Our site-power and machinery customers rewire their own supply leads and want a 63 A industrial cable plug for three phases and earth, with a pilot contact.
We need our own plug for machines and site distribution boards, 20,000 a year.

1. Rating: 415 V, 50 Hz, earth at 6 h, coded red.
2. It must enter IEC 60309-2 sockets: shroud 69.5 mm outside, 61.5 mm bore (at most 63.5 mm at the mouth, before any edge rounding), 67 mm deep; key 8 mm wide, 16 mm long, 75.5 mm over shroud and key. Three 8 mm pins and a 10 mm earth pin, 66 mm long, stand at 90 degrees on a 36.5 mm circle, with a central 6 mm pilot, 29 mm long. Earth lies beside the key. The socket's sprung lid hooks behind the root of the shroud.
3. Clearance 5.5 mm and creepage 6.3 mm between poles; temperature rise at most 50 K at 63 A.
4. Cores of 6 to 16 mm², pilot 1.5 to 2.5 mm², connected on site with ordinary hand tools.
5. Round rubber cable of 16 to 33 mm. A 120 N pull must not reach the terminals.
6. Plugging and unplugging forces up to 250 N.
7. IP44, outdoors, -25 to +40 °C.
8. Live parts reachable only with a tool. The housing must not lock unless fully closed.
9. At most 270 mm long, 115 mm across and 0.8 kg.
10. A mid-priced product: cost matters, but not ahead of service life.
11. We have a tool room, presses, plastics moulding, assembly and electrical test. Regular suppliers cover castings, turned parts, rubber, plating, springs, fasteners and printing.

The designer's answer:

The socket fixes the front 67 mm. What is left to me is how the pins are held, how the housing opens and seals, and how the cable is held. I take 275 N for plugging and unplugging, a tenth over the brief, so each power pin sees 275 / 4 = 69 N. The cable brings 120 N.

**Pins and terminals**

A crimped terminal would be small, but it needs a crimping tool on site, so the cores go under screws. I make each pin and its terminal from one piece of brass, which leaves no joint between them to heat up. An 8 mm pin has about 50 mm² of section, so 63 A gives 1.3 A/mm². The barrel behind it is 14 mm across, with a 7.1 mm core hole and two M6 screws. A central hole would leave 3.45 mm of thread. Moving it 2 mm away from the screws leaves 5.45 mm there and still 1.45 mm of wall opposite. The screws have oval points that follow the hole and spare the strands.

The four power pins weigh about 0.26 kg, a third of the allowance. That speaks against cast aluminium for the housing, which would weigh over twice as much as nylon at equal walls and need bonding to earth.

I could hold the pins directly in the red shell. But the shell has to take knocks, while the part round the terminals must stay stiff when warm. So there is a separate carrier in glass-filled, flame-retardant PA6, and the shell is unfilled PA6 V0. The pins drop into the carrier from behind. Pulling the plug out seats the barrel shoulders on the carrier's floor, and the carrier's rim on the shell's floor. Pushing it in loads a rear cover, held by two 3.5 x 13 screws in the shell: 138 N each over about π x 3.5 x 7.2 = 79 mm² of formed thread, or 1.7 MPa.

Each barrel has its own walled pocket, slotted outward for its screws. The screws stand in these slots and stop the barrel turning. The slots run out to the rear, so the carrier needs no side slides in its mould. The cover has a funnel for every core. The shell's bosses let the carrier in at two positions half a turn apart, and one narrow notch in the shell's window, which a wide tab can't enter, rules out the wrong one.

**A joint that must not lock half shut**

Rewiring means baring the terminals from the side, so the whole grip comes off the shell. One large thread does this without loose screws. A face gasket is the obvious seal, but its squeeze would depend on where the thread stops, and I estimate the moulded thread's scatter at nearly 0.4 mm. I use a 2 mm O-ring squeezed radially instead: spigot 76 mm, bore 79.2 mm, so a 1.6 mm gap and 20% squeeze wherever the thread ends. Dogs on grip and flange set the final angle, and a 0.4 mm gap between the collars absorbs the scatter.

Two acetal slides in the grip's lugs then move 4 mm forward and enter pockets in the flange by 2 mm. They lie more than 3 mm below the surface, behind slits 3.6 mm wide, so a screwdriver moves them and a finger does not. The lugs reach 50 mm radius, inside the flange's 51 mm.

The thread has two starts and a 6 mm lead. Half a turn from closed, each slide faces the other's pocket. With a 3 mm lead the grip would then stand only 1.5 mm back, and the 2 mm noses would catch there. With 6 mm it stands 3 mm back, and the thread's scatter leaves 3 - 2 - 0.4 = 0.6 mm. A slide forced past its detent would use that up. So a 2 mm steel pin, pressed through the lug into a slot in the slide, stops it after 0.3 mm, and the other 0.3 mm is in hand.

Two flats on the flange keep the plug from rolling. Notches would do that too, but the slides would pass them with the grip 2.1 mm back, or 2.1 - 0.4 = 1.7 mm with the thread's scatter, and the noses would catch. The flats lie 48 mm from the axis, and the noses reach 46.9 mm at most, so they always have the flange in front of them.

**Cable from 16 to 33 mm**

One rubber grommet covers the range, with rings to cut out for bores of 14.5, 20, 25.5 or 31 mm. Separate grommets would be simpler to mould, but the fitter would have to carry the right one. A nut drives a thrust ring against the rubber and wedges it into a cone in the grip's tail. A lock screw through the nut bites 0.8 mm into the grip's neck, so that the nut stays put.

The grommet should not carry the pull, so there is a clamp behind it. A single saddle against a fixed seat would move the cable's centre by (33 - 16) / 2 = 8.5 mm over the range. Two jaws that float together across the nut centre themselves on the cable. They close from 35 mm between their ribs to 10 mm. On a 33 mm cable the 38 mm screws still have 9.1 mm of full thread. The pull goes from jaws to rear ring, posts, nut and grip. To save length, the jaws sit in windows in the nut itself: 67 mm of shroud, 144 mm back to the clamp, 16 mm for the jaws and 14 mm of bell mouth make 241 mm.

**Making it**

At 20,000 a year, moulds pay for every plastic piece but the label. The shell's core forms the shroud bore, and two splits form its outside and the key. A turning sleeve forms the spigot's thread and seal land, so no parting line crosses the O-ring. The grip is made in the same way, with six flats that keep it from turning while its sleeve unscrews. The nut has an unscrewing core, and side splits for its windows and posts. Carrier, cover, slides, ring and jaws are simpler moulds. The grommet is pressed in EPDM. Pins are turned in C360 brass, drilled, tapped and nickel plated. The label is die-cut film. Screws, stop pins and O-ring are bought.

Assembly starts with the pins in the carrier, then the terminal screws through their slots, then the cover. This insert goes into the shell from behind and is screwed down. The greased O-ring goes on the spigot. The slides go into the grip from the front, and their stop pins are pressed in from outside. The grip, with its slides drawn back, is screwed on to the dogs and the slides are pushed home. Grommet, thrust ring, nut and lock screw follow, then the jaws with their screws, and the label.

**Check against the brief**

1. Colour and earth position: met, with a red shell and the earth pin beside the key. Rating: 63 A waits for the heating test under 3.
2. Socket fit: met as drawn. The mouth is 63.4 mm inside, before its 0.8 mm edge rounding, and the pin tips stand 1 mm within it. But 0.1 mm below the limit is less than a PA6 moulding's scatter, so the mouth must be drawn narrower; 0.6° of draft would give 62.9 mm. The lid hooks behind the flange.
3. Clearance and creepage: met. Earth and pilot are closest at the face, 18.25 - 5 - 3 = 10.2 mm. Behind, their barrels are 7.2 mm apart with pocket walls between. The pilot's screw comes within 5.1 mm of a phase barrel, but that barrel's pocket wall stands in the way, and the path round its rear end is over 41 - 32 - 1.5 = 7.5 mm. Temperature rise: to be tested.
4. Cores: met by the hole sizes, 7.1 mm for a 16 mm² core of about 6.3 mm and 3.5 mm for a pilot core of about 2.5 mm, with hex keys and screwdrivers. Grip on the thinnest core is to be tested.
5. Cable range: met by the grommet's bores and the jaws' travel. The seal on the thinnest cable and the 120 N hold are to be tested.
6. Forces: the pin shoulders and cover screws carry 275 N at low stress; the assembly is to be tested.
7. IP44, weathering and the temperature range: to be tested.
8. Opening only with a tool: at the housing joint the slits keep fingers off the slides, but the slides' hold is to be tested. A strong hand's 15 Nm puts 15 / 0.044 / 2 = 170 N on each nose, about 30 MPa on 3.6 x 1.6 mm if both share it. Not met at the nut, where a strong hand can overcome the lock screw. Locking only when closed: to be tested on first mouldings. As dimensioned, a slide forced past its detent stays 3 - 2 - 0.4 - 0.3 = 0.3 mm short of the wrong pocket, with the thread's scatter counted.
9. Size: met, 241 mm long and 102 mm across. Mass: met, estimated at about 0.7 kg.
10. Cost: not costed; moulds and pieces have to be priced before release. Service life: to be tested by repeated plugging and rewiring.
11. Making: within the shop and its suppliers.

Two more weak spots stay open. The O-ring needs its grease: I estimate 0.8 Nm of drag greased and over 4 Nm dry, so the fitter's instructions must call for it. On cables under 19.5 mm the clamp screws' blunt ends stand out of their sleeves, by 3.5 mm on a 16 mm cable, and the sleeves must grow to cover them. A third is worse, because it guards live parts: the lock screw's hold on the nut. I take 15 Nm for a strong hand, which is 15 / 0.031 = 484 N at the neck. The screw's bite offers about 0.8 mm² to that, so some 600 MPa, and the nylon gives way. The nut needs a positive lock that a strong hand can't overcome. A key in the nut, with several teeth that stand in teeth round the neck, would spread the load. But the neck's wall is only 2.2 mm thick, and the nut can stop anywhere in its 4 mm of travel. The size of the teeth, and how the nut holds the key, have still to be worked out and then tried with a torque wrench.

The model that follows doesn't have this lock, and I won't release it without one.

design.py (build123d, millimetres) builds the pieces and their assembly, and ends with product, the parts list, where each made piece names the folder of its shop programs. Its other words: bodies: what moves as one, the first standing still; joins: how the copies of a body hold; joints: a tree, each at 0 in the pose drawn; after: joints that move first; holds_by: the pair that keeps a setting, or hand, or load; lifted: off the floor for this move; stops: copies that meet at the end of a range; followers: pushed along until they touch; springs: their two ends; order: each copy with the way it comes from, and how far; show: about six seconds of the product at work; comes_out: pulls right out; limbs: a latch, tab or flap that bends as part of its piece; yearly: how many are made in a year; spec: the ratings, loads, sizes and flows of such a product; tools: tool points with their payload.

FILE: design.py
"""Cable plug, 63 A 3P+E, 415 V, earth at 6 h, IP44. In the plug's frame z runs from the shroud's floor toward the mouth, and the key lies at -x."""
from math import cos, radians, sin, sqrt, tan

from build123d import *


DRAFT, PLAY = 0.6, 0.2

# Mating face, IEC 60309-2, 63 A
SHROUD_R, BORE_R, MOUTH_R, SHROUD_L = 34.75, 30.75, 31.7, 67
KEY_W, KEY_R, KEY_L = 8, 40.75, 16
PIN_CIRCLE_R, PIN_L, PILOT_L = 18.25, 66, 29
PHASE_D, EARTH_D, PILOT_D = 8, 10, 6
PIN_UNDER = 0.05  # pins are h11 over their nickel
TIP_R = {PHASE_D: 2.5, EARTH_D: 3, PILOT_D: 2.5}
PHASE_ANGLES, EARTH_ANGLE = (90, 0, 270), 180

# Front shell
FLANGE_R, FLANGE_T, FLAT_R = 51, 4, 48  # the noses of the slides pass inside the flats
COLLAR_R, JOINT_Z, JOINT_GAP = 42, -7, 0.4  # the gap takes up the thread's scatter
FIELD_W, FIELD_L, FIELD_Z = 15, 39, 36
FLOOR_T, WINDOW_AF, WINDOW_TURN = 3, 51.5, 45
CODE_R, CODE_W, CODE_GAP = 30.2, 10, 0.8
CODE_TABS = {105: CODE_W, 165: CODE_W, 345: CODE_W, 285: 7}  # the narrow tab lets the carrier in at 6 h only
SPIGOT_D, SPIGOT_BORE_R, SPIGOT_Z, PITCH, STARTS = 76, 34.2, -20, 3, 2  # housing thread, timed to reach the stop dogs with the gap left
ORING_D, ORING_CORD, SEAL_R, GROOVE_R = 75, 2, 39.6, 40.6  # the ring is squeezed 20% between spigot and bore
LEAD_IN, SEAL_Z, RELIEF_Z = 1.4, -8.6, -11.8  # the ring's room ends where the grip's thread starts
SPARE_THREAD = 0.6  # the spigot's thread runs on past the start of the grip's, so that the dogs meet first
DOG_X, DOG_W, DOG_L, DOG_H = 47.2, 3, 8, 2.4
BOSS_AT, BOSS_D, BOSS_Z, BOSS_TURN = 29.4, 7, -14, 135

# Pillar terminals for 6 to 16 mm2, carrier and cover
BARREL_D, PILOT_BARREL_D, BARREL_Z, PIN_EDGE = 14, 8, -37, 0.3
WIRE_D, WIRE_DEPTH, PILOT_WIRE_D, PILOT_WIRE_DEPTH, DRILL_POINT = 7.1, 28, 3.5, 12, 118  # IEC 60309-1 size 7
WIRE_X, PILOT_WIRE_X = -2, -0.75
TERMINAL_M, TERMINAL_L, TERMINAL_ZS = 6, 14, (-23.5, -32)  # on the thinnest core the screws still stand in their slots, and key the pin
TERMINAL_IN = 2  # as delivered they stand so far in the wire hole
PILOT_M, PILOT_SCREW_L, PILOT_TURN = 3, 8, 45
TAP_PITCH = {TERMINAL_M: 1, PILOT_M: 0.5}
POCKET_WALL, POCKET_Z, CARRIER_R, CUP_T, CUP_Z = 2.4, -41, 33.7, 0.9, -35.4
COVER_T, COVER_R, FOOT_T, LEG_W, ENTRY_D, PILOT_ENTRY_D = 3, 28, 3, 13, 9.2, 4.8
CARRIER_SCREW = (3.5, 13)

# Grip
GRIP_TURN, GRIP_WALL = 45, 2.8
CONE_Z, BEAD_R, BEAD_Z, TONGUE_R, TONGUE_W = -21, 38.5, -34.5, 42.6, 8.4
TUBE_R, TUBE_Z, FLATS_Z = 32.3, -43, -66
WAIST_AF, WAIST_CORNER, WAIST_Z, WAIST_TURN = 56, 10, -109, 45
NECK_R, NECK_Z = 31, -115
LUG_R, LUG_EDGE, LUG_RAMP, LUG_Z = 50, (43, 19), -56, -26
DIMPLE_AT, DIMPLE_TURN, DIMPLE_Z, DIMPLE_R = 49, -40, -19.5, 5
TAIL_D, THREAD_Z, TAIL_Z = 66, -127, -137  # gland thread
SEAT_R, SEAT_LIP_R, SEAT_Z, SEAT_CONE_Z = 28.7, 25.5, -112, -116
LABEL_ARC, LABEL_L, LABEL_T, LABEL_Z, LABEL_TURN = 70, 19, 0.2, -54, 190

# Locking slides
SLIDE_X, SLIDE_W, SLIDE_L, SLIDE_T = 42.6, 11.6, 18, 3.6
NOSE_Z, NOSE_CHAMFER, SLIDE_TRAVEL, SLIDE_PLAY = -2, 0.8, 4, 0.3
BLADE_W, BLADE_T, BLADE_Z = 3.6, 1.4, -13.5  # a 3 mm screwdriver reaches the slide, a fingernail doesn't
STOP_PIN, STOP_Z = (2, 5), -9.5  # keeps the slide out of the wrong pocket, half a turn early
LEAF_T, LEAF_GAP, LEAF_Z, PIP_L, PIP_H, PIP_RAMP, PIP_Z = 1.6, 1.1, -7, 3.3, 0.9, 33, -17.8

# Gland and clamp, for cables of 15.5 to 34.5
NUT_TURN, NUT_Z, NUT_BACK_Z, NUT_WALL = 14, -118, -144, 3
NUT_AF, NUT_BACK_AF, LOBE_R = 74, 70.5, 23
LOCK_SCREW, LOCK_Z, LOCK_BITE = (2.9, 8), -124, 0.8  # its head seats when the point has sunk so far into the grip's neck
CABLE_HOLE_R, BELL_R, BELL_Z, END_Z, BELL_RIBS = 18.5, 35.5, -160, -174, 9
POST_W, POST_Y, POST_WEB = 13, 20.3, 3
JAW_W, JAW_WALL, EAR_Y, EAR_T = 15.4, 4, 33.5, 7
JAW_OPEN, CLAMP_Y, CLAMP_SCREW, SLEEVE_L = 5, 27, (4.2, 38), 7.5
JAW_BACK, SADDLE_X, RIB_H, WING_X, JAW_TRAVEL = 25, 6.5, 1.5, 2, 25
THRUST_Z, GROMMET_NIP, GROMMET_BORES = -127, 0.5, (14.5, 20, 25.5, 31)  # each bore stretches over cables 1 to 6.5 larger

TILT = 3.9

POLES = [(angle, PHASE_D) for angle in PHASE_ANGLES] + [(EARTH_ANGLE, EARTH_D)]
POLE_PLACES = [Rot(0, 0, angle) * Pos(PIN_CIRCLE_R, 0) for angle, _ in POLES]
PHASE_PIN = (PHASE_D, PIN_L, BARREL_D, WIRE_D, WIRE_X, WIRE_DEPTH, TERMINAL_M, TERMINAL_ZS)
EARTH_PIN = (EARTH_D, *PHASE_PIN[1:])
PILOT_PIN = (PILOT_D, PILOT_L, PILOT_BARREL_D, PILOT_WIRE_D, PILOT_WIRE_X, PILOT_WIRE_DEPTH, PILOT_M, TERMINAL_ZS[1:])
SLIDE_END_Z, LEAF_Y = NOSE_Z - SLIDE_L, SLIDE_W / 2 - LEAF_T - LEAF_GAP / 2
COLLAR_Z, ROOF_X = JOINT_Z + JOINT_GAP, SLIDE_X + SLIDE_T + SLIDE_PLAY
SHOULDER_Z, GROMMET_Z, CLAMP_Z = NUT_BACK_Z + NUT_WALL, THRUST_Z - GROMMET_NIP, (NUT_BACK_Z + BELL_Z) / 2
EAR_X, WING_Y = POST_W / 2, POST_Y - 2 * PLAY
FROM_START = (Align.MIN, Align.CENTER)


def polar(r, angle):
    return r * cos(radians(angle)), r * sin(radians(angle))


def lean(length):
    """What the draft takes off over this length."""
    return abs(length) * tan(radians(DRAFT))


def level(z):
    return Plane.XY.offset(z)


def turned(*points):
    """An outline of (r, z) points, revolved about z."""
    with BuildPart() as body:
        with BuildSketch(Plane.XZ):
            Polygon(*points, align=None)
        revolve(axis=Axis.Z)
    return body.part


def hexagon(af, corner, z, turn):
    with BuildSketch(level(z)) as section:
        RegularPolygon(af / 2, 6, major_radius=False, rotation=turn)
        fillet(section.vertices(), corner)
    return section.sketch


def tube_section(r, z):
    with BuildSketch(level(z).rotated((0, 0, WAIST_TURN))) as section:
        Circle(r)
    return section.sketch


def waist_section(inset=0):
    return hexagon(WAIST_AF - 2 * inset, WAIST_CORNER - inset, WAIST_Z, WAIST_TURN)


def lock_pockets():
    """Pockets in the flange for the noses of the slides"""
    with BuildPart() as pockets:
        with BuildSketch(level(-FLANGE_T)):
            Rectangle(2 * (DOG_X - PLAY), SLIDE_W + 4 * SLIDE_PLAY, rotation=GRIP_TURN)
            Circle(COLLAR_R, mode=Mode.SUBTRACT)
        extrude(amount=FLANGE_T + NOSE_Z + JOINT_GAP, taper=DRAFT)
    return pockets.part


def make_front_shell():
    with BuildPart() as shell:
        # Shroud, flange, cored collar, seal shoulder, threaded spigot and floor
        add(turned((0, 0), (BORE_R, 0), (MOUTH_R, SHROUD_L), (SHROUD_R, SHROUD_L), (SHROUD_R, 0), (FLANGE_R, -0.3),
                   (FLANGE_R, -FLANGE_T), (COLLAR_R, -FLANGE_T), (COLLAR_R - lean(COLLAR_Z), COLLAR_Z), (GROOVE_R, COLLAR_Z), (GROOVE_R, -FLANGE_T),
                   (SEAL_R - PLAY, -FLANGE_T), (SEAL_R - PLAY - lean(SEAL_Z), SEAL_Z), (SPIGOT_D / 2, SEAL_Z), (SPIGOT_D / 2, SPIGOT_Z),
                   (SPIGOT_BORE_R + lean(SPIGOT_Z), SPIGOT_Z), (SPIGOT_BORE_R, -FLOOR_T), (0, -FLOOR_T)))
        mouth = shell.edges().group_by(Axis.Z)[-1].sort_by(SortBy.LENGTH)[0]
        flange_face = shell.faces().filter_by(GeomType.CONE).filter_by_position(Axis.Z, -1, 0)[0]
        fillet([mouth, *flange_face.edges().filter_by(GeomType.CIRCLE)], 0.8)
        # Key, hollowed from both sides
        with BuildSketch(level(SHROUD_L)):
            with Locations((KEY_W - KEY_R, 0)):
                SlotOverall(2 * KEY_W, KEY_W)
            Circle(SHROUD_R - 1, mode=Mode.SUBTRACT)
        extrude(amount=-KEY_L)
        for side in (1, -1):
            with BuildSketch(Plane(origin=(-SHROUD_R - 1.3, side, SHROUD_L - KEY_L / 2), x_dir=(1, 0, 0), z_dir=(0, side, 0))):
                Rectangle(2.2, KEY_L - 5)
            extrude(amount=KEY_W / 2, taper=-2, mode=Mode.SUBTRACT)
        # Shallow rating field
        with BuildPart(mode=Mode.SUBTRACT):
            with BuildSketch(Plane.XZ.offset(-BORE_R).shift_origin((0, BORE_R, FIELD_Z))):
                RectangleRounded(FIELD_W, FIELD_L, 2)
            extrude(amount=-6)
            Cylinder(SHROUD_R - 0.3, 2 * SHROUD_L, mode=Mode.SUBTRACT)
        # Two flats on the flange keep the plug from rolling
        with BuildSketch():
            with PolarLocations(FLAT_R, 2, 90):
                Rectangle(FLANGE_R, 2 * FLANGE_R, align=FROM_START)
        extrude(amount=-FLANGE_T, mode=Mode.SUBTRACT)
        # Two dogs stop the grip where its slides face their pockets
        with BuildSketch(level(-FLANGE_T)):
            with PolarLocations(DOG_X, 2, GRIP_TURN):
                Rectangle(DOG_W, DOG_L, align=Align.MIN)
        extrude(amount=-DOG_H)
        # Six-sided window for the carrier, notched at each corner
        with BuildSketch():
            RegularPolygon(WINDOW_AF / 2, 6, major_radius=False, rotation=WINDOW_TURN)
            for angle in range(WINDOW_TURN, 360, 60):
                Rectangle(CODE_R, CODE_TABS.get(angle, CODE_W), rotation=angle, align=FROM_START)
        extrude(amount=-FLOOR_T, mode=Mode.SUBTRACT)
        add(lock_pockets(), mode=Mode.SUBTRACT)
        # Screw bosses, each tied to the spigot by a rib
        with BuildSketch(level(-FLOOR_T)):
            with PolarLocations(BOSS_AT, 2, BOSS_TURN):
                Circle(BOSS_D / 2)
        extrude(amount=BOSS_Z + FLOOR_T, taper=DRAFT)
        with BuildSketch(level(-FLOOR_T)):
            with PolarLocations(SPIGOT_BORE_R - 0.5, 2, BOSS_TURN):
                Rectangle(4, 1.8)
        extrude(amount=BOSS_Z + FLOOR_T + 1, taper=DRAFT)
        with BuildSketch(level(BOSS_Z)):
            with PolarLocations(BOSS_AT, 2, BOSS_TURN):
                Circle(0.4 * CARRIER_SCREW[0])
        extrude(amount=-BOSS_Z - FLOOR_T, taper=DRAFT, mode=Mode.SUBTRACT)
    return shell.part


def make_carrier():
    height = POCKET_Z + FLOOR_T
    pockets = [(place, d, BARREL_D, TERMINAL_M, TERMINAL_ZS[0]) for place, (_, d) in zip(POLE_PLACES, POLES)]
    pockets.append((Rot(0, 0, PILOT_TURN), PILOT_D, PILOT_BARREL_D, PILOT_M, TERMINAL_ZS[1]))
    with BuildPart() as carrier:
        # Face with coding tabs, and creepage collars round the phases
        with BuildSketch():
            RegularPolygon(WINDOW_AF / 2 - PLAY, 6, major_radius=False, rotation=WINDOW_TURN)
            with PolarLocations(CODE_R - 1, 6, WINDOW_TURN):
                Rectangle(4, CODE_W, mode=Mode.SUBTRACT)
            for angle, width in CODE_TABS.items():
                Rectangle(CODE_R - CODE_GAP, width - 2 * CODE_GAP, rotation=angle, align=FROM_START)
        extrude(amount=-FLOOR_T)
        with BuildSketch():
            with Locations(*[polar(PIN_CIRCLE_R, angle) for angle in PHASE_ANGLES]):
                Circle(6.8)
        extrude(amount=1.5, taper=15)
        # Rim behind the shell's floor, clear of its bosses
        with BuildSketch(level(-FLOOR_T)):
            Circle(CARRIER_R)
            RegularPolygon(WINDOW_AF / 2 - 3, 6, major_radius=False, rotation=WINDOW_TURN, mode=Mode.SUBTRACT)
            with PolarLocations(BOSS_AT + 3, 2, BOSS_TURN):
                SlotCenterToCenter(6, BOSS_D + 3 * PLAY, mode=Mode.SUBTRACT)
        extrude(amount=-2)
        # A walled pocket for each terminal, slotted for its screws
        for place, d, barrel, screw, screw_z in pockets:
            with BuildSketch(place * Pos(0, 0, -FLOOR_T)):
                Circle((barrel + PLAY) / 2 + POCKET_WALL)
            extrude(amount=height, taper=DRAFT)
            seat = (barrel + PLAY) / 2
            with Locations(place):
                add(turned((0, 2), (d / 2 + PLAY, 2), ((d + PLAY) / 2, -FLOOR_T), (seat, -FLOOR_T), (seat + lean(CUP_Z), CUP_Z + PLAY),
                           (seat + CUP_T + PLAY / 2, CUP_Z + PLAY), (seat + CUP_T + PLAY, POCKET_Z), (0, POCKET_Z)), mode=Mode.SUBTRACT)
            with BuildSketch(place * Plane.YZ.location):
                half, top = screw / 2 + PLAY, screw_z + screw / 2 + 1
                Polygon((-half, top), (-half - 0.4, POCKET_Z), (half + 0.4, POCKET_Z), (half, top), align=None)
            extrude(amount=seat + POCKET_WALL + 1, mode=Mode.SUBTRACT)
    return carrier.part


def make_cover():
    back, hole = POCKET_Z - COVER_T, CARRIER_SCREW[0] + 2 * PLAY
    entries = [(place, BARREL_D, WIRE_D, WIRE_X, ENTRY_D) for place in POLE_PLACES]
    entries.append((Rot(0, 0, PILOT_TURN), PILOT_BARREL_D, PILOT_WIRE_D, PILOT_WIRE_X, PILOT_ENTRY_D))
    with BuildPart() as cover:
        # Two gusseted legs stand on the shell's bosses
        with BuildSketch(level(POCKET_Z)):
            with PolarLocations(BOSS_AT + 2, 2, BOSS_TURN):
                Rectangle(17, LEG_W)
        extrude(amount=BOSS_Z - POCKET_Z, taper=DRAFT)
        add(turned((0, BOSS_Z), (CARRIER_R, BOSS_Z), (CARRIER_R, BOSS_Z - FOOT_T), (COVER_R, POCKET_Z), (0, POCKET_Z)), mode=Mode.INTERSECT)
        with BuildSketch(level(POCKET_Z)):
            Circle(COVER_R)
        extrude(amount=-COVER_T)
        with BuildSketch(level(BOSS_Z - FOOT_T)):
            with PolarLocations(BOSS_AT + 3, 2, BOSS_TURN):
                SlotCenterToCenter(6, 2 * hole)
        extrude(amount=back - BOSS_Z, taper=-DRAFT, mode=Mode.SUBTRACT)
        with Locations(level(BOSS_Z)), PolarLocations(BOSS_AT, 2, BOSS_TURN):
            Hole(hole / 2, FOOT_T)
        # A rib beside the pilot's cup enters the slot of its pocket, so that the cover fits one way only
        with BuildSketch(level(POCKET_Z)):
            Rectangle(PILOT_BARREL_D / 2 + POCKET_WALL, PILOT_M, rotation=PILOT_TURN, align=FROM_START)
        extrude(amount=BARREL_Z - PLAY - POCKET_Z, taper=DRAFT)
        # Each cup enters its pocket, centres the barrel and keeps it in; its entry funnels down to the wire hole
        for place, barrel, wire, wire_x, d in entries:
            seat = (barrel + PLAY) / 2
            with Locations(place):
                add(turned((0, BARREL_Z - PLAY), (seat, BARREL_Z - PLAY), (seat + PLAY / 2, CUP_Z), (seat + CUP_T, CUP_Z),
                           (seat + CUP_T + PLAY / 2, POCKET_Z), (0, POCKET_Z)))
            with Locations(place * Pos(wire_x, 0)):
                add(turned((0, BARREL_Z), (wire / 2, BARREL_Z), (wire / 2 + 0.1, BARREL_Z - 1.5), (d / 2, POCKET_Z), (d / 2 + 0.1, back + 0.7), (d / 2 + 0.8, back),
                           (0, back)), mode=Mode.SUBTRACT)
        with BuildSketch(level(back)):  # cores out the thick side of each cup
            with PolarLocations(PIN_CIRCLE_R + BARREL_D / 2 - 1.7, len(POLES)):
                SlotOverall(6, 1.8, rotation=90)
        extrude(amount=BARREL_Z - back - POCKET_WALL, taper=DRAFT, mode=Mode.SUBTRACT)
    return cover.part


def drill_point(d):
    return d / 2 / tan(radians(DRILL_POINT / 2))


def make_pin(d, length, barrel, wire, wire_x, depth, screw, screw_zs):
    r = (d - PIN_UNDER) / 2
    with BuildPart() as pin:
        add(turned((0, length), (r, length), (r, -FLOOR_T), (barrel / 2, -FLOOR_T), (barrel / 2, BARREL_Z), (0, BARREL_Z)))
        fillet(pin.edges().sort_by(Axis.Z)[-1], TIP_R[d])
        chamfer(pin.edges().filter_by(GeomType.CIRCLE).group_by(SortBy.RADIUS)[-1], PIN_EDGE)
        # Wire hole and screw holes
        with Locations((wire_x, 0, BARREL_Z)):
            add(turned((0, 0), (wire / 2 + PIN_EDGE, 0), (wire / 2, PIN_EDGE), (wire / 2, depth), (0, depth + drill_point(wire))), mode=Mode.SUBTRACT)
        with BuildSketch(Plane.YZ.offset(wire_x)):
            with Locations(*[(0, z) for z in screw_zs]):
                Circle(screw / 2)
        extrude(amount=barrel, mode=Mode.SUBTRACT)
    return pin.part


def make_phase_pin():
    return make_pin(*PHASE_PIN)


def make_earth_pin():
    return make_pin(*EARTH_PIN)


def make_pilot_pin():
    return make_pin(*PILOT_PIN)


def lug(inset=0):
    """A lug on the collar, ramped on one side and square on the other."""
    edge, crown, foot = (LUG_EDGE[0] - inset, LUG_EDGE[1] - inset), polar(LUG_R - inset, -12), polar(COLLAR_R - 1 - inset, LUG_RAMP)
    with BuildPart() as body:
        with BuildSketch(level(JOINT_Z)):
            with BuildLine():
                ThreePointArc(edge, (LUG_R - inset, 0), crown)
                ThreePointArc(crown, polar(LUG_R - 2.5 - inset, -30), foot)
                Polyline(foot, (foot[0], edge[1] + 1), edge)
            make_face()
        extrude(amount=LUG_Z - JOINT_Z - 2, taper=3)
        back = LUG_Z + inset
        add(turned((0, JOINT_Z), (FLANGE_R, JOINT_Z), (FLANGE_R, back + 1), (BEAD_R, back - 1), (0, back - 1)), mode=Mode.INTERSECT)
    return body.part


def lug_hollows():
    """The slide's tunnel and the pockets beside it, open to the front"""
    with BuildPart() as hollows:
        add(lug(inset=1.8))
        add(turned((0, JOINT_Z), (COLLAR_R - 0.3, JOINT_Z), (COLLAR_R - 0.1, LUG_Z), (0, LUG_Z)), mode=Mode.SUBTRACT)
        with BuildSketch(level(JOINT_Z)):
            Rectangle(2 * FLANGE_R, SLIDE_W + 5)
            with Locations((0, -28)):
                Rectangle(2 * FLANGE_R, 20, align=(Align.CENTER, Align.MAX))
        extrude(amount=LUG_Z, taper=-DRAFT, mode=Mode.SUBTRACT)
        with BuildSketch(level(JOINT_Z)):
            with Locations((SLIDE_X + SLIDE_T / 2, 0)):
                Rectangle(SLIDE_T + 2 * SLIDE_PLAY, SLIDE_W + 2 * SLIDE_PLAY)
        extrude(amount=SLIDE_END_Z - SLIDE_TRAVEL - JOINT_Z, taper=DRAFT)
    return hollows.part


def make_grip():
    inner_r = TUBE_R - GRIP_WALL
    with BuildPart() as grip:
        # Collar, bead and round tube
        add(turned((0, JOINT_Z), (COLLAR_R, JOINT_Z), (COLLAR_R, CONE_Z), (BEAD_R - 2, BEAD_Z + 0.3),
                   (BEAD_R, BEAD_Z), (BEAD_R - 0.6, BEAD_Z - 2), (TUBE_R, TUBE_Z), (TUBE_R, FLATS_Z), (0, FLATS_Z)))
        # Six flats run out of the tube and flare into the neck and the threaded tail
        loft([tube_section(TUBE_R, FLATS_Z), waist_section()])
        loft([waist_section(), tube_section(NECK_R, NECK_Z)])
        add(turned((0, NECK_Z), (NECK_R, NECK_Z), (NECK_R, THREAD_Z + 1), (TAIL_D / 2, THREAD_Z), (TAIL_D / 2, TAIL_Z), (0, TAIL_Z)))
        with PolarLocations(0, 2):
            add(lug())
        with Locations(level(DIMPLE_Z)), PolarLocations(DIMPLE_AT, 2, DIMPLE_TURN):
            Sphere(DIMPLE_R, mode=Mode.SUBTRACT)
        # A dog on each lug meets one on the flange
        with BuildSketch(level(JOINT_Z)):
            with PolarLocations(ROOF_X, 2):
                Rectangle(DOG_W - PLAY, DOG_L, align=(Align.MIN, Align.MAX))
        extrude(amount=DOG_H)
        # Two tongues bridge the groove in front of the bead
        with BuildSketch(Plane.YZ):
            Polygon((inner_r, CONE_Z - 1), (TONGUE_R, CONE_Z - 1), (TONGUE_R, CONE_Z - 4), (BEAD_R + 0.1, BEAD_Z - 0.5), (inner_r, BEAD_Z - 0.5), align=None)
            mirror(about=Plane.YZ)
        extrude(amount=TONGUE_W / 2, both=True, taper=2)
        # Seal bore, thread that runs out in the cone, terminal room and grommet seat
        add(turned((0, JOINT_Z), (SEAL_R + 3 * PLAY, JOINT_Z), (SEAL_R + lean(ORING_CORD), JOINT_Z - LEAD_IN), (SEAL_R - lean(ORING_CORD), RELIEF_Z),
                   (SPIGOT_D / 2, RELIEF_Z), (SPIGOT_D / 2, CONE_Z), (BEAD_R - 5, BEAD_Z), (inner_r + 0.3, TUBE_Z + 1), (inner_r, FLATS_Z),
                   (0, FLATS_Z)), mode=Mode.SUBTRACT)
        loft([tube_section(inner_r, FLATS_Z), waist_section(GRIP_WALL)], mode=Mode.SUBTRACT)
        add(turned((0, WAIST_Z), (CABLE_HOLE_R + 1, WAIST_Z), (CABLE_HOLE_R + 1.2, SEAT_Z), (SEAT_LIP_R, SEAT_Z), (SEAT_R, SEAT_CONE_Z),
                   (SEAT_R + 0.3, TAIL_Z), (0, TAIL_Z)), mode=Mode.SUBTRACT)
        with PolarLocations(0, 2):
            add(lug_hollows(), mode=Mode.SUBTRACT)
        # A screwdriver slit over each slide, a hole for its stop pin, and four holes that notch its tunnel for the detents
        for turn in (0, 180):
            with BuildSketch(Rot(0, 0, turn) * Plane.YZ.offset(SLIDE_X - PLAY / 2).location):
                with Locations((0, BLADE_Z - SLIDE_TRAVEL / 2)):
                    RectangleRounded(BLADE_W, SLIDE_TRAVEL + 2 * BLADE_T, 0.5)
                with Locations((0, STOP_Z)):  # tightest at the pin's inner end
                    Circle(STOP_PIN[0] / 2 - lean(STOP_PIN[1]))
                with Locations((0, PIP_Z - SLIDE_TRAVEL / 2)), GridLocations(SLIDE_W + PLAY, SLIDE_TRAVEL, 2, 2):
                    Rectangle(2 * PIP_H, PIP_L - 0.5)
            extrude(amount=10, taper=-DRAFT, mode=Mode.SUBTRACT)
    return grip.part


def make_slide():
    with BuildPart() as slide:
        with BuildSketch(Plane.YZ.offset(SLIDE_X)) as outline:
            with Locations((0, NOSE_Z)):  # the middle tongue is the longest, and takes the rear stop
                Rectangle(SLIDE_W, SLIDE_L - 2 * PLAY, align=(Align.CENTER, Align.MAX))
                Rectangle(2 * LEAF_Y, SLIDE_L, align=(Align.CENTER, Align.MAX))
            for corner, size in ((0, NOSE_CHAMFER / 2), (-1, NOSE_CHAMFER + PLAY)):  # small on the side that locks
                chamfer(outline.vertices().group_by(Axis.Y)[-1].sort_by(Axis.X)[corner], size)
            with Locations((0, PIP_Z)), PolarLocations((SLIDE_W + PIP_H) / 2, 2):
                Trapezoid(PIP_L, PIP_H, PIP_RAMP, rotation=-90)
            with Locations((LEAF_Y, SLIDE_END_Z), (-LEAF_Y, SLIDE_END_Z)):  # frees the two detent leaves
                SlotOverall(2 * (LEAF_Z - SLIDE_END_Z), LEAF_GAP, rotation=90, mode=Mode.SUBTRACT)
        extrude(amount=SLIDE_T, taper=DRAFT)
        # Chamfers under and over the nose, and the screwdriver's groove
        with BuildSketch(Plane.XZ):
            with Locations((SLIDE_X, NOSE_Z), (SLIDE_X + SLIDE_T, NOSE_Z)):
                RegularPolygon(NOSE_CHAMFER, 4)
        extrude(amount=SLIDE_W, both=True, mode=Mode.SUBTRACT)
        with Locations((SLIDE_X + SLIDE_T, 0, BLADE_Z)):
            Box(SLIDE_T, 2 * LEAF_Y, BLADE_T, mode=Mode.SUBTRACT)
        # Slot for the stop pin
        with Locations((SLIDE_X + SLIDE_T, 0, STOP_Z + SLIDE_TRAVEL / 2)):
            Box(SLIDE_T, STOP_PIN[0] + 3 * SLIDE_PLAY, STOP_PIN[0] + SLIDE_TRAVEL + 2 * SLIDE_PLAY, mode=Mode.SUBTRACT)
    return slide.part


def make_stop_pin():
    """It ends just below the lug's surface."""
    d, length = STOP_PIN
    with BuildPart() as pin:
        with BuildSketch(Plane.YZ.offset(LUG_R - SLIDE_PLAY - length)):
            with Locations((0, STOP_Z)):
                Circle(d / 2)
        extrude(amount=length)
    return pin.part


def make_grommet():
    bore_r = GROMMET_BORES[-1] / 2
    with BuildPart() as grommet:
        with BuildSketch(Plane.XZ):
            Polygon((bore_r, SEAT_Z), (bore_r, GROMMET_Z), (SEAT_R, GROMMET_Z), (SEAT_R, SEAT_CONE_Z), (SEAT_LIP_R, SEAT_Z), align=None)
            # Rings on a thin web, cut out to suit the cable
            for bore, next_bore in zip(GROMMET_BORES, GROMMET_BORES[1:]):
                with Locations((bore / 2, (SEAT_Z + GROMMET_Z) / 2)):
                    Rectangle((next_bore - bore) / 2 - 1, 9, align=FROM_START)
                    Rectangle((next_bore - bore) / 2, 1, align=FROM_START)
        revolve(axis=Axis.Z)
    return grommet.part


def make_thrust_ring():
    r, wall = SEAT_R - PLAY, 2.5
    with BuildPart() as ring:
        add(turned((CABLE_HOLE_R, THRUST_Z), (r - PLAY, THRUST_Z), (r, SHOULDER_Z), (r - wall + PLAY, SHOULDER_Z), (r - wall, THRUST_Z - wall),
                   (CABLE_HOLE_R + 0.1, THRUST_Z - wall)))
        fillet(ring.edges().filter_by_position(Axis.Z, THRUST_Z - wall, THRUST_Z - wall).sort_by(SortBy.LENGTH)[-1], wall / 2)
    return ring.part


def nut_bore():
    """A plain mouth where the lock screw comes through, the thread and the cable hole"""
    r = TAIL_D / 2
    return turned((0, NUT_Z), (r + 2 * PLAY, NUT_Z), (r + PLAY, THREAD_Z + PLAY), (r, THREAD_Z), (r, SHOULDER_Z), (CABLE_HOLE_R + 0.2, SHOULDER_Z),
                  (CABLE_HOLE_R, NUT_BACK_Z - 1), (0, NUT_BACK_Z - 1))


def make_gland_nut():
    top, foot = NUT_BACK_Z + 1, BELL_Z - 1
    screws = (CLAMP_Y, CLAMP_Z), (-CLAMP_Y, CLAMP_Z)
    with BuildPart() as nut:
        # Six lobes, with a chamfered front
        loft([hexagon(af, LOBE_R, z, 90) for af, z in ((NUT_AF, NUT_Z), (NUT_AF, NUT_Z - 8), (NUT_BACK_AF, NUT_BACK_Z - 1))], ruled=True)
        add(turned((0, NUT_Z), (TAIL_D / 2 + 1, NUT_Z), (NUT_AF / 2 + 5, NUT_Z - 7), (NUT_AF / 2 + 5, END_Z), (0, END_Z)), mode=Mode.INTERSECT)
        # Bell mouth
        with BuildSketch(Plane.XZ) as bell:
            Polygon((CABLE_HOLE_R, BELL_Z + 1), (CABLE_HOLE_R + 0.2, BELL_Z - 7), (CABLE_HOLE_R + 3.6, BELL_Z - 7), (CABLE_HOLE_R + 3.8, BELL_Z - 3.5),
                    (BELL_R - 3.4, BELL_Z - 3.5), (BELL_R - 3, END_Z), (BELL_R - 0.3, END_Z), (BELL_R, BELL_Z + 1), align=None)
            fillet(bell.vertices().group_by(Axis.Y)[1].sort_by(Axis.X)[0], 3)
            fillet(bell.vertices().group_by(Axis.Y)[0], 1)
        revolve(axis=Axis.Z)
        with BuildSketch(level(BELL_Z + 1)):
            with PolarLocations(BELL_R + 0.2, BELL_RIBS, 270):  # ribs of even height
                Circle(1.9)
        extrude(amount=END_Z - BELL_Z - 0.5, taper=DRAFT)
        # Windows for the jaws, and two I-section posts between them
        with BuildSketch(Plane.YZ):
            with Locations((0, CLAMP_Z)):
                Rectangle(2 * FLANGE_R, NUT_BACK_Z - BELL_Z)
        extrude(amount=FLANGE_R, both=True, taper=-DRAFT, mode=Mode.SUBTRACT)
        with BuildSketch(Plane.YZ):
            Polygon((POST_Y, top), (POST_Y, foot), (POST_Y + 2.2, foot), (POST_Y + 2.2, top), align=None)
            Polygon((EAR_Y - 1.5, top), (EAR_Y - 1.5, foot), (BELL_R - 0.4, foot), (BELL_R + 1.4, top), align=None)
            mirror(about=Plane.YZ)
        extrude(amount=POST_W / 2, both=True, taper=2)
        with BuildSketch(Plane.YZ):
            with Locations(*screws):
                Rectangle(11, top - foot)
                Rectangle(11, 2 * CLAMP_SCREW[0] + 1, mode=Mode.SUBTRACT)  # passes the threaded jaw's boss
        extrude(amount=POST_WEB / 2, both=True)
        # Boss for the lock screw
        with BuildSketch(Plane.YZ.offset(NECK_R)):
            with Locations((0, LOCK_Z)):
                Circle(1.1 * LOCK_SCREW[0])
        extrude(amount=LOCK_SCREW[1] - LOCK_BITE, taper=DRAFT)
        with BuildSketch(Plane.YZ.offset(NECK_R)):
            with Locations((0, LOCK_Z)):
                Circle(0.38 * LOCK_SCREW[0])
        extrude(amount=LOCK_SCREW[1], taper=-DRAFT, mode=Mode.SUBTRACT)
        add(nut_bore(), mode=Mode.SUBTRACT)
    return nut.part


def make_jaw(threaded):
    """A saddle as it stands when shut, on the +x side of the cable."""
    seat, r, half, d = EAR_X + JAW_WALL, CABLE_HOLE_R, JAW_W / 2, CLAMP_SCREW[0]
    screws = (CLAMP_Y, 0), (-CLAMP_Y, 0)
    with BuildPart(mode=Mode.PRIVATE) as hollow:
        with BuildSketch(Plane.YZ.offset(WING_X)):
            RectangleRounded(2 * EAR_Y - 4, JAW_W - 6.4, 1)
            Rectangle(2 * WING_Y, 2.2, mode=Mode.SUBTRACT)  # stiffening rib
        extrude(amount=JAW_BACK, taper=-DRAFT)
        with BuildSketch():
            Polygon((0, 0), (WING_X + JAW_WALL, 0), (WING_X + JAW_WALL, WING_Y - 3), (seat, WING_Y - 2.4), (seat, EAR_Y), (0, EAR_Y), align=None)
            mirror(about=Plane.XZ)
            with Locations((SADDLE_X - r, 0)):
                Circle(r + 3)
        extrude(amount=JAW_W, both=True, mode=Mode.SUBTRACT)
    with BuildPart() as jaw:
        with BuildSketch():
            with BuildLine():
                knee = (EAR_X + EAR_T + 4, WING_Y + 3)
                Polyline((WING_X, 0), (WING_X, WING_Y - 0.3), (EAR_X, WING_Y), (EAR_X, EAR_Y), (EAR_X + EAR_T, EAR_Y), knee)
                TangentArc((JAW_BACK, 0), knee, tangent=(0, 1))
                mirror(about=Plane.XZ)
            make_face()
        extrude(amount=JAW_W, both=True)
        with BuildSketch(Plane.YZ):
            RectangleRounded(2 * EAR_Y, JAW_W, 1)
        extrude(amount=JAW_BACK + 1, taper=DRAFT, mode=Mode.INTERSECT)
        add(hollow.part, mode=Mode.SUBTRACT)
        # Saddle with two ribs that bite the sheath
        flank = [(r, 3.3 - RIB_H), (r - RIB_H, 3.3), (r - RIB_H, 4), (r, 4 + RIB_H), (r, half), (0, half)]
        with Locations((SADDLE_X - r, 0)):
            add(turned(*[(x, -z) for x, z in reversed(flank)], *flank), mode=Mode.SUBTRACT)
        if threaded:  # bosses reach through the posts, with pilot holes tightest at the mouth
            with BuildSketch(Plane.YZ.offset(EAR_X)):
                with Locations(*screws):
                    Circle(d + PLAY / 2)
            extrude(amount=PLAY - POST_W, taper=DRAFT)
            with BuildSketch(Plane.YZ.offset(PLAY - EAR_X)):
                with Locations(*screws):
                    Circle(0.39 * d)
            extrude(amount=POST_W, taper=-DRAFT, mode=Mode.SUBTRACT)
            with BuildSketch(Plane.YZ.offset(seat)):
                with Locations(*screws):
                    Circle(d / 2 + 1.4)
            extrude(amount=SLEEVE_L, taper=DRAFT)
        with BuildSketch(Plane.YZ.offset(EAR_X)):
            with Locations(*screws):
                Circle(d / 2 + PLAY)
        extrude(amount=JAW_BACK, taper=-DRAFT, mode=Mode.SUBTRACT)
    return jaw.part


def make_clamp_jaw():
    return make_jaw(threaded=False)


def make_threaded_jaw():
    return make_jaw(threaded=True)


def make_label():
    with BuildPart() as label:
        with BuildSketch(Plane.XZ):
            with Locations((TUBE_R, 0)):
                Rectangle(LABEL_T, LABEL_L, align=FROM_START)
        revolve(axis=Axis.Z, revolution_arc=LABEL_ARC)
    return label.part


def make_tapping_screw(d, length, blunt=False):
    head_r, head_h = 0.95 * d, 0.83 * d
    tip_r, point = (0.33 * d, 0.4 * d) if blunt else (0.1 * d, 0.8 * d)
    with BuildPart() as screw:
        add(turned((0, -length), (tip_r, -length), (d / 2, point - length), (d / 2, 0), (head_r, 0), (head_r, 0.48 * d), (0.62 * d, head_h), (0, head_h)))
        with BuildSketch(level(head_h)):
            for angle in (0, 90):
                Rectangle(d, 0.22 * d, rotation=angle)
        extrude(amount=-0.45 * d, mode=Mode.SUBTRACT)
    return screw.part


def make_set_screw(d, length):
    """Its oval point follows the wire hole, and spares the strands."""
    point_r = 0.75 * d
    with BuildPart() as screw:
        Cylinder(d / 2, length - point_r, align=(Align.CENTER, Align.CENTER, Align.MAX))
        with Locations((0, 0, point_r - length)):
            Sphere(point_r)
        Cylinder(d / 2, 2 * length, mode=Mode.INTERSECT)
        with BuildSketch():
            RegularPolygon(d / 4, 6, major_radius=False)
        extrude(amount=-d / 2, mode=Mode.SUBTRACT)
    return screw.part


def make_oring():
    with BuildPart() as ring:
        Torus((SPIGOT_D / 2 + SEAL_R) / 2, ORING_CORD / 2)  # as stretched onto the spigot
    return ring.part


HEIGHT = FLAT_R * cos(radians(TILT)) + FLANGE_T * sin(radians(TILT))
PLUG = Pos(0, 0, HEIGHT) * Rot(90 - TILT, 0, 0)
GRIP, NUT, PILOT = (PLUG * Rot(0, 0, turn) for turn in (GRIP_TURN, NUT_TURN, PILOT_TURN))
JAWS = NUT * Pos(0, 0, CLAMP_Z)
LOCKS = [GRIP, GRIP * Rot(0, 0, 180)]
PINS = [PLUG * place for place in POLE_PLACES]
TERMINALS = [pin * Pos(WIRE_X + WIRE_D / 2 + TERMINAL_L - TERMINAL_IN, 0, z) * Rot(0, 90, 0) for pin in PINS for z in TERMINAL_ZS]
PILOT_TERMINAL = PILOT * Pos(PILOT_WIRE_X + PILOT_WIRE_D / 2 + PILOT_SCREW_L, 0, TERMINAL_ZS[1]) * Rot(0, 90, 0)
FIXINGS = [PLUG * Pos(*polar(BOSS_AT, angle), BOSS_Z - FOOT_T) * Rot(180, 0, 0) for angle in (BOSS_TURN, BOSS_TURN + 180)]
NUT_LOCK = NUT * Pos(NECK_R + LOCK_SCREW[1], 0, LOCK_Z) * Rot(0, 90, 0)
CLAMPS = [JAWS * Pos(-EAR_X - JAW_WALL - JAW_OPEN, y) * Rot(0, -90, 0) for y in (CLAMP_Y, -CLAMP_Y)]

if __name__ == "__main__":
    phase_pin, slide, stop_pin, terminal_screw = make_phase_pin(), make_slide(), make_stop_pin(), make_set_screw(TERMINAL_M, TERMINAL_L)
    carrier_screw, clamp_screw = make_tapping_screw(*CARRIER_SCREW), make_tapping_screw(*CLAMP_SCREW, blunt=True)
    assembly = Compound(children=[
        PLUG * make_front_shell(),  # Front shell-1
        PLUG * make_carrier(),  # Contact carrier-1
        *[place * phase_pin for place in PINS[:3]],  # Phase pin
        PINS[3] * make_earth_pin(),  # Earth pin-1
        PILOT * make_pilot_pin(),  # Pilot pin-1
        *[place * terminal_screw for place in TERMINALS],  # Terminal screw
        PILOT_TERMINAL * make_set_screw(PILOT_M, PILOT_SCREW_L),  # Pilot screw-1
        PLUG * make_cover(),  # Carrier cover-1
        *[place * carrier_screw for place in FIXINGS],  # Carrier screw
        PLUG * Pos(0, 0, (SEAL_Z + RELIEF_Z) / 2) * make_oring(),  # Joint seal-1
        GRIP * make_grip(),  # Grip-1
        *[place * slide for place in LOCKS],  # Locking slide
        *[place * stop_pin for place in LOCKS],  # Stop pin
        PLUG * Pos(0, 0, LABEL_Z) * Rot(0, 0, LABEL_TURN - LABEL_ARC / 2) * make_label(),  # Label-1
        PLUG * make_grommet(),  # Grommet-1
        PLUG * make_thrust_ring(),  # Thrust ring-1
        NUT * make_gland_nut(),  # Gland nut-1
        NUT_LOCK * make_tapping_screw(*LOCK_SCREW),  # Lock screw-1
        JAWS * make_threaded_jaw(),  # Threaded jaw-1
        JAWS * Rot(0, 0, 180) * Pos(JAW_OPEN, 0) * make_clamp_jaw(),  # Clamp jaw-1
        *[place * clamp_screw for place in CLAMPS],  # Clamp screw
    ])


def at(place, x=0, y=0, z=0):
    return tuple((place * Pos(x, y, z)).position)


def way(place, x=0, y=0, z=0):
    return tuple((place * Pos(x, y, z)).position - place.position)


def made(folder, material, finish, **more):
    return {"folder": folder, "material": material, "finish": finish, **more}


def thread(male, d, start, end, pitch=PITCH, **more):
    return {"male": male, "d": d, "pitch": pitch, "from": [0, 0, start], "to": [0, 0, end], **more}


def bought_screw(name, d, length, pitch):
    return {"bought": name.format(d, length), "material": "steel", "finish": "zinc steel", "threads": [thread(True, d, 0, -length, pitch)]}


RED, GREEN, GREY, DARK = "#d8281e plastic", "#a9b898 plastic", "#a7b7b1 plastic", "#4a3632 plastic"
FRONT, REAR, ACROSS = way(PLUG, z=1), way(PLUG, z=-1), way(NUT, x=1)
GLAND_TRAVEL, CLAMP_LEAD, LOCK_LEAD = TAIL_Z - SHOULDER_Z, 0.45 * CLAMP_SCREW[0], 0.45 * LOCK_SCREW[0]
GLAND_SHUT, CLAMP_SHUT, CLAMP_WIDE = 360 * GLAND_TRAVEL / PITCH, 360 * JAW_OPEN / CLAMP_LEAD, 360 * (JAW_OPEN - JAW_TRAVEL) / CLAMP_LEAD
OVERTRAVEL = SLIDE_PLAY  # up to the stop pin
UNLOCKED = {"lock 1": SLIDE_TRAVEL, "lock 2": SLIDE_TRAVEL}
OPENED, NUT_FREED = {**UNLOCKED, "housing": -10 * 360}, {"nut lock": -2 * 360}
DETENTS = [(f"detent {n}{name}", f"Locking slide-{n}", place, side) for n, place in enumerate(LOCKS, 1) for name, side in (("a", 1), ("b", -1))]
ALL_PINS = ["Phase pin-1", "Phase pin-2", "Phase pin-3", "Earth pin-1", "Pilot pin-1"]
# Joint, screw, place, pitch, and the travel across the wire hole
WIRE_SCREWS = [(f"terminal {n}", f"Terminal screw-{n}", place, TAP_PITCH[TERMINAL_M], 6.5 - TERMINAL_IN) for n, place in enumerate(TERMINALS, 1)]
WIRE_SCREWS.append(("pilot terminal", "Pilot screw-1", PILOT_TERMINAL, TAP_PITCH[PILOT_M], 3.2))

product = {
    "name": "63 A 3P+E industrial plug",
    "yearly": 20000,
    "pieces": {
        "Front shell": made("front_shell", "PA6 V0", RED, threads=[thread(True, SPIGOT_D, RELIEF_Z + SPARE_THREAD, SPIGOT_Z, starts=STARTS)]),
        "Contact carrier": made("carrier", "PA6-GF30 V0", DARK),
        "Carrier cover": made("cover", "PA6-GF30 V0", DARK),
        "Phase pin": made("phase_pin", "brass C360", "nickel"),
        "Earth pin": made("earth_pin", "brass C360", "nickel"),
        "Pilot pin": made("pilot_pin", "brass C360", "nickel"),
        "Grip": made("grip", "PA6 V0", GREEN, threads=[thread(False, SPIGOT_D, RELIEF_Z, CONE_Z, starts=STARTS), thread(True, TAIL_D, THREAD_Z, TAIL_Z)]),
        "Locking slide": made("slide", "acetal (POM)", GREEN),
        "Grommet": made("grommet", "rubber EPDM", "black rubber"),  # 50 Shore A
        "Thrust ring": made("thrust_ring", "PA6", GREY),
        "Gland nut": made("gland_nut", "PA6-GF30", GREY, threads=[thread(False, TAIL_D, THREAD_Z, SHOULDER_Z)]),
        "Clamp jaw": made("clamp_jaw", "PA6-GF30", GREY),
        "Threaded jaw": made("threaded_jaw", "PA6-GF30", GREY),
        "Label": made("label", "PET", "white plastic"),
        "Terminal screw": bought_screw("set screw M{}x{}, oval point", TERMINAL_M, TERMINAL_L, TAP_PITCH[TERMINAL_M]),
        "Pilot screw": bought_screw("set screw M{}x{}, oval point", PILOT_M, PILOT_SCREW_L, TAP_PITCH[PILOT_M]),
        "Carrier screw": {"bought": "TAPPING {}x{}".format(*CARRIER_SCREW), "finish": "zinc steel"},
        "Lock screw": {"bought": "TAPPING {}x{}".format(*LOCK_SCREW), "finish": "zinc steel"},
        "Stop pin": {"bought": "spring pin {}x{}".format(*STOP_PIN), "material": "steel", "finish": "zinc steel"},
        "Clamp screw": bought_screw("pan-head screw for plastics {}x{}, blunt end", *CLAMP_SCREW, -CLAMP_LEAD),
        "Joint seal": {"bought": f"ORING {ORING_D}x{ORING_CORD}"},  # EPDM of 50 Shore A, fitted with silicone grease
    },
    "bodies": {
        "front": ["Front shell-1"],
        "grip": ["Grip-1", "Label-1", "Grommet-1", "Stop pin-1", "Stop pin-2"],
        "thrust ring": ["Thrust ring-1"],
        "nut": ["Gland nut-1"],
        "lock screw": ["Lock screw-1"],
        "threaded jaw": ["Threaded jaw-1"],
        "clamp jaw": ["Clamp jaw-1"],
        **{f"slide {n}": [f"Locking slide-{n}"] for n in (1, 2)},
        **{f"clamp screw {n}": [f"Clamp screw-{n}"] for n in (1, 2)},
        **{name: [screw] for name, screw, *_ in WIRE_SCREWS},
    },
    "joins": [["Label-1", "Grip-1", "glue"], ["Stop pin-1", "Grip-1", "press"], ["Stop pin-2", "Grip-1", "press"], ["Joint seal-1", "Front shell-1", "press"]],  # the O-ring is only stretched onto the spigot
    "joints": [
        {"name": "housing", "type": "screw", "on": "front", "moves": "grip", "at": at(PLUG), "axis": FRONT, "pitch": STARTS * PITCH,
         "range": [OPENED["housing"], 0], "comes_out": True, "lifted": True, "after": UNLOCKED},
        *[{"name": f"lock {n}", "type": "slide", "on": "grip", "moves": f"slide {n}", "at": at(place, SLIDE_X, 0, BLADE_Z), "axis": REAR,
           "range": [-OVERTRAVEL, SLIDE_TRAVEL], "holds_by": [f"Locking slide-{n}", "Grip-1"]} for n, place in enumerate(LOCKS, 1)],
        {"name": "gland", "type": "screw", "on": "grip", "moves": "nut", "at": at(PLUG, z=NUT_Z), "axis": FRONT, "pitch": PITCH,
         "range": [-5 * 360, GLAND_SHUT], "comes_out": True, "lifted": True, "after": NUT_FREED, "holds_by": ["Lock screw-1", "Grip-1"]},
        {"name": "nut lock", "type": "screw", "on": "nut", "moves": "lock screw", "at": at(NUT_LOCK), "axis": way(NUT, x=-1), "pitch": LOCK_LEAD,
         "range": [-7 * 360, 0], "comes_out": True},
        {"name": "squeeze", "type": "slide", "on": "grip", "moves": "thrust ring", "at": at(PLUG, z=THRUST_Z), "axis": FRONT, "range": [0, GLAND_TRAVEL]},
        {"name": "centring", "type": "slide", "on": "nut", "moves": "threaded jaw", "at": at(JAWS), "axis": ACROSS, "range": [0, JAW_TRAVEL], "holds_by": "load",
         "lifted": True, "after": {"clamp screw 1": CLAMP_WIDE, "clamp screw 2": CLAMP_WIDE}},
        {"name": "clamp", "type": "slide", "on": "threaded jaw", "moves": "clamp jaw", "at": at(JAWS), "axis": ACROSS, "range": [JAW_OPEN - JAW_TRAVEL, JAW_OPEN]},
        *[{"name": f"clamp screw {n}", "type": "screw", "on": "threaded jaw", "moves": f"clamp screw {n}", "at": at(place), "axis": ACROSS,
           "pitch": CLAMP_LEAD, "range": [-16 * 360, CLAMP_SHUT], "comes_out": True} for n, place in enumerate(CLAMPS, 1)],
        # To bare the terminal screws the unscrewed grip is also slid up the cable
        *[{"name": name, "type": "screw", "on": "front", "moves": name, "at": at(place), "axis": way(place, z=-1), "pitch": pitch,
           "range": [-9 * 360, 360 * travel / pitch], "comes_out": True, "after": OPENED} for name, _, place, pitch, travel in WIRE_SCREWS],
    ],
    # The grommet is a rubber seal, just nipped as drawn; round a cable it stops the nut short of its seat, and the lock screw keeps it there
    "springs": [{"copy": "Grommet-1", "from": ["grip", at(PLUG, z=SEAT_Z)], "to": ["thrust ring", at(PLUG, z=THRUST_Z)]}],
    "limbs": [{"name": name, "of": slide, "box": [[SLIDE_X - 1, min(side * LEAF_Y, side * SLIDE_W), SLIDE_END_Z - 1], [LUG_R, max(side * LEAF_Y, side * SLIDE_W), LEAF_Z]],
               "at": at(place, SLIDE_X, side * (SLIDE_W - LEAF_T) / 2, LEAF_Z), "axis": way(place, x=-side), "range": [0, 4.5]} for name, slide, place, side in DETENTS],
    "followers": [
        {"joint": "squeeze", "between": ["Thrust ring-1", "Gland nut-1"], "toward": -1},
        {"joint": "clamp", "between": ["Clamp jaw-1", "Clamp screw-1", "Clamp screw-2"], "toward": -1},  # no spring: the cable pushes the jaw out
        *[{"joint": name, "between": [name, "Grip-1"], "toward": -1} for name, *_ in DETENTS],
    ],
    "stops": [
        {"joint": "housing", "at": 0, "between": ["Grip-1", "Front shell-1"]},
        *[{"joint": f"lock {n}", "at": end, "between": [f"Locking slide-{n}", other]} for n in (1, 2) for end, other in ((-OVERTRAVEL, f"Stop pin-{n}"), (SLIDE_TRAVEL, "Grip-1"))],
        {"joint": "gland", "at": GLAND_SHUT, "between": ["Gland nut-1", "Grip-1"]},
        {"joint": "centring", "at": 0, "between": ["Threaded jaw-1", "Gland nut-1"]},
        {"joint": "centring", "at": JAW_TRAVEL, "between": ["Clamp jaw-1", "Gland nut-1"]},
        {"joint": "clamp", "at": JAW_OPEN, "between": ["Clamp jaw-1", "Gland nut-1"]},
    ],
    "order": [
        {"put": ["Front shell-1"]},
        {"group": "insert", "steps": [
            {"put": ["Contact carrier-1"]},
            {"put": ALL_PINS, "from": REAR, "travel": 110},
            *[{"put": [screw], "from": way(place, z=1), "travel": 35} for _, screw, place, *_ in WIRE_SCREWS],
            {"put": ["Carrier cover-1"], "from": REAR, "travel": 35}]},
        {"put": ["@insert"], "from": REAR, "travel": 90},
        {"put": ["Carrier screw-1", "Carrier screw-2"], "from": REAR, "travel": 45},
        {"put": ["Joint seal-1"], "from": REAR, "travel": 45},
        {"group": "grip", "steps": [
            {"put": ["Grip-1"]},
            {"put": ["Locking slide-1", "Locking slide-2"], "from": FRONT, "travel": 20},
            *[{"put": [f"Stop pin-{n}"], "from": way(place, x=1), "travel": 20} for n, place in enumerate(LOCKS, 1)]]},
        {"put": ["@grip"], "from": REAR, "travel": 45},  # screwed on with the slides drawn back, which are then pushed home
        {"put": ["Grommet-1"], "from": REAR, "travel": 30},
        {"put": ["Thrust ring-1"], "from": REAR, "travel": 15},
        {"put": ["Gland nut-1"], "from": REAR, "travel": 30},
        {"put": ["Lock screw-1"], "from": ACROSS, "travel": 20},
        {"put": ["Threaded jaw-1"], "from": ACROSS, "travel": 45},
        {"put": ["Clamp jaw-1"], "from": way(NUT, x=-1), "travel": 45},
        {"put": ["Clamp screw-1", "Clamp screw-2"], "from": way(NUT, x=-1), "travel": 55},
        {"put": ["Label-1"], "from": way(PLUG, *polar(1, LABEL_TURN)), "travel": 30},
    ],
    "show": [
        {"move": UNLOCKED, "seconds": 0.5},
        {"move": {"housing": OPENED["housing"]}, "seconds": 1.5},
        {"move": {name: 180 * travel / pitch for name, _, _, pitch, travel in WIRE_SCREWS}, "seconds": 0.5},
        {"move": {"housing": 0}, "seconds": 1.5},
        {"move": {"lock 1": 0, "lock 2": 0, **NUT_FREED}, "seconds": 0.5},
        {"move": {"gland": GLAND_SHUT / 2}, "seconds": 1},
        {"move": {"nut lock": 0, "clamp screw 1": CLAMP_SHUT, "clamp screw 2": CLAMP_SHUT}, "seconds": 1},
    ],
    "spec": {
        "volts": 415, "amps": 63, "hz": 50, "ka": 10, "watts_lost": 6, "ip": 44, "grams": 680, "size": [102, 245, None],
        "mates": [["Front shell-1", "CEE 63 4 plug", at(PLUG), FRONT]],
        "swap": {"pull": REAR, "grip": "Grip-1", "live": False, "tools": False},
        "loads": [
            *[{"on": pin, "newtons": 275 / 4, "way": REAR} for pin in ALL_PINS[:4]],
            {"on": "Contact carrier-1", "newtons": 275, "way": FRONT, "at": at(PLUG, z=-FLOOR_T)},
            *[{"on": jaw, "newtons": 60, "way": REAR} for jaw in ("Clamp jaw-1", "Threaded jaw-1")],
            {"joint": "housing", "newton_metres": 5},
            {"joint": "gland", "newton_metres": 15},
            {"joint": "clamp screw 1", "newton_metres": 1.2},
            {"joint": "terminal 1", "newton_metres": 2},
        ],
    },
}
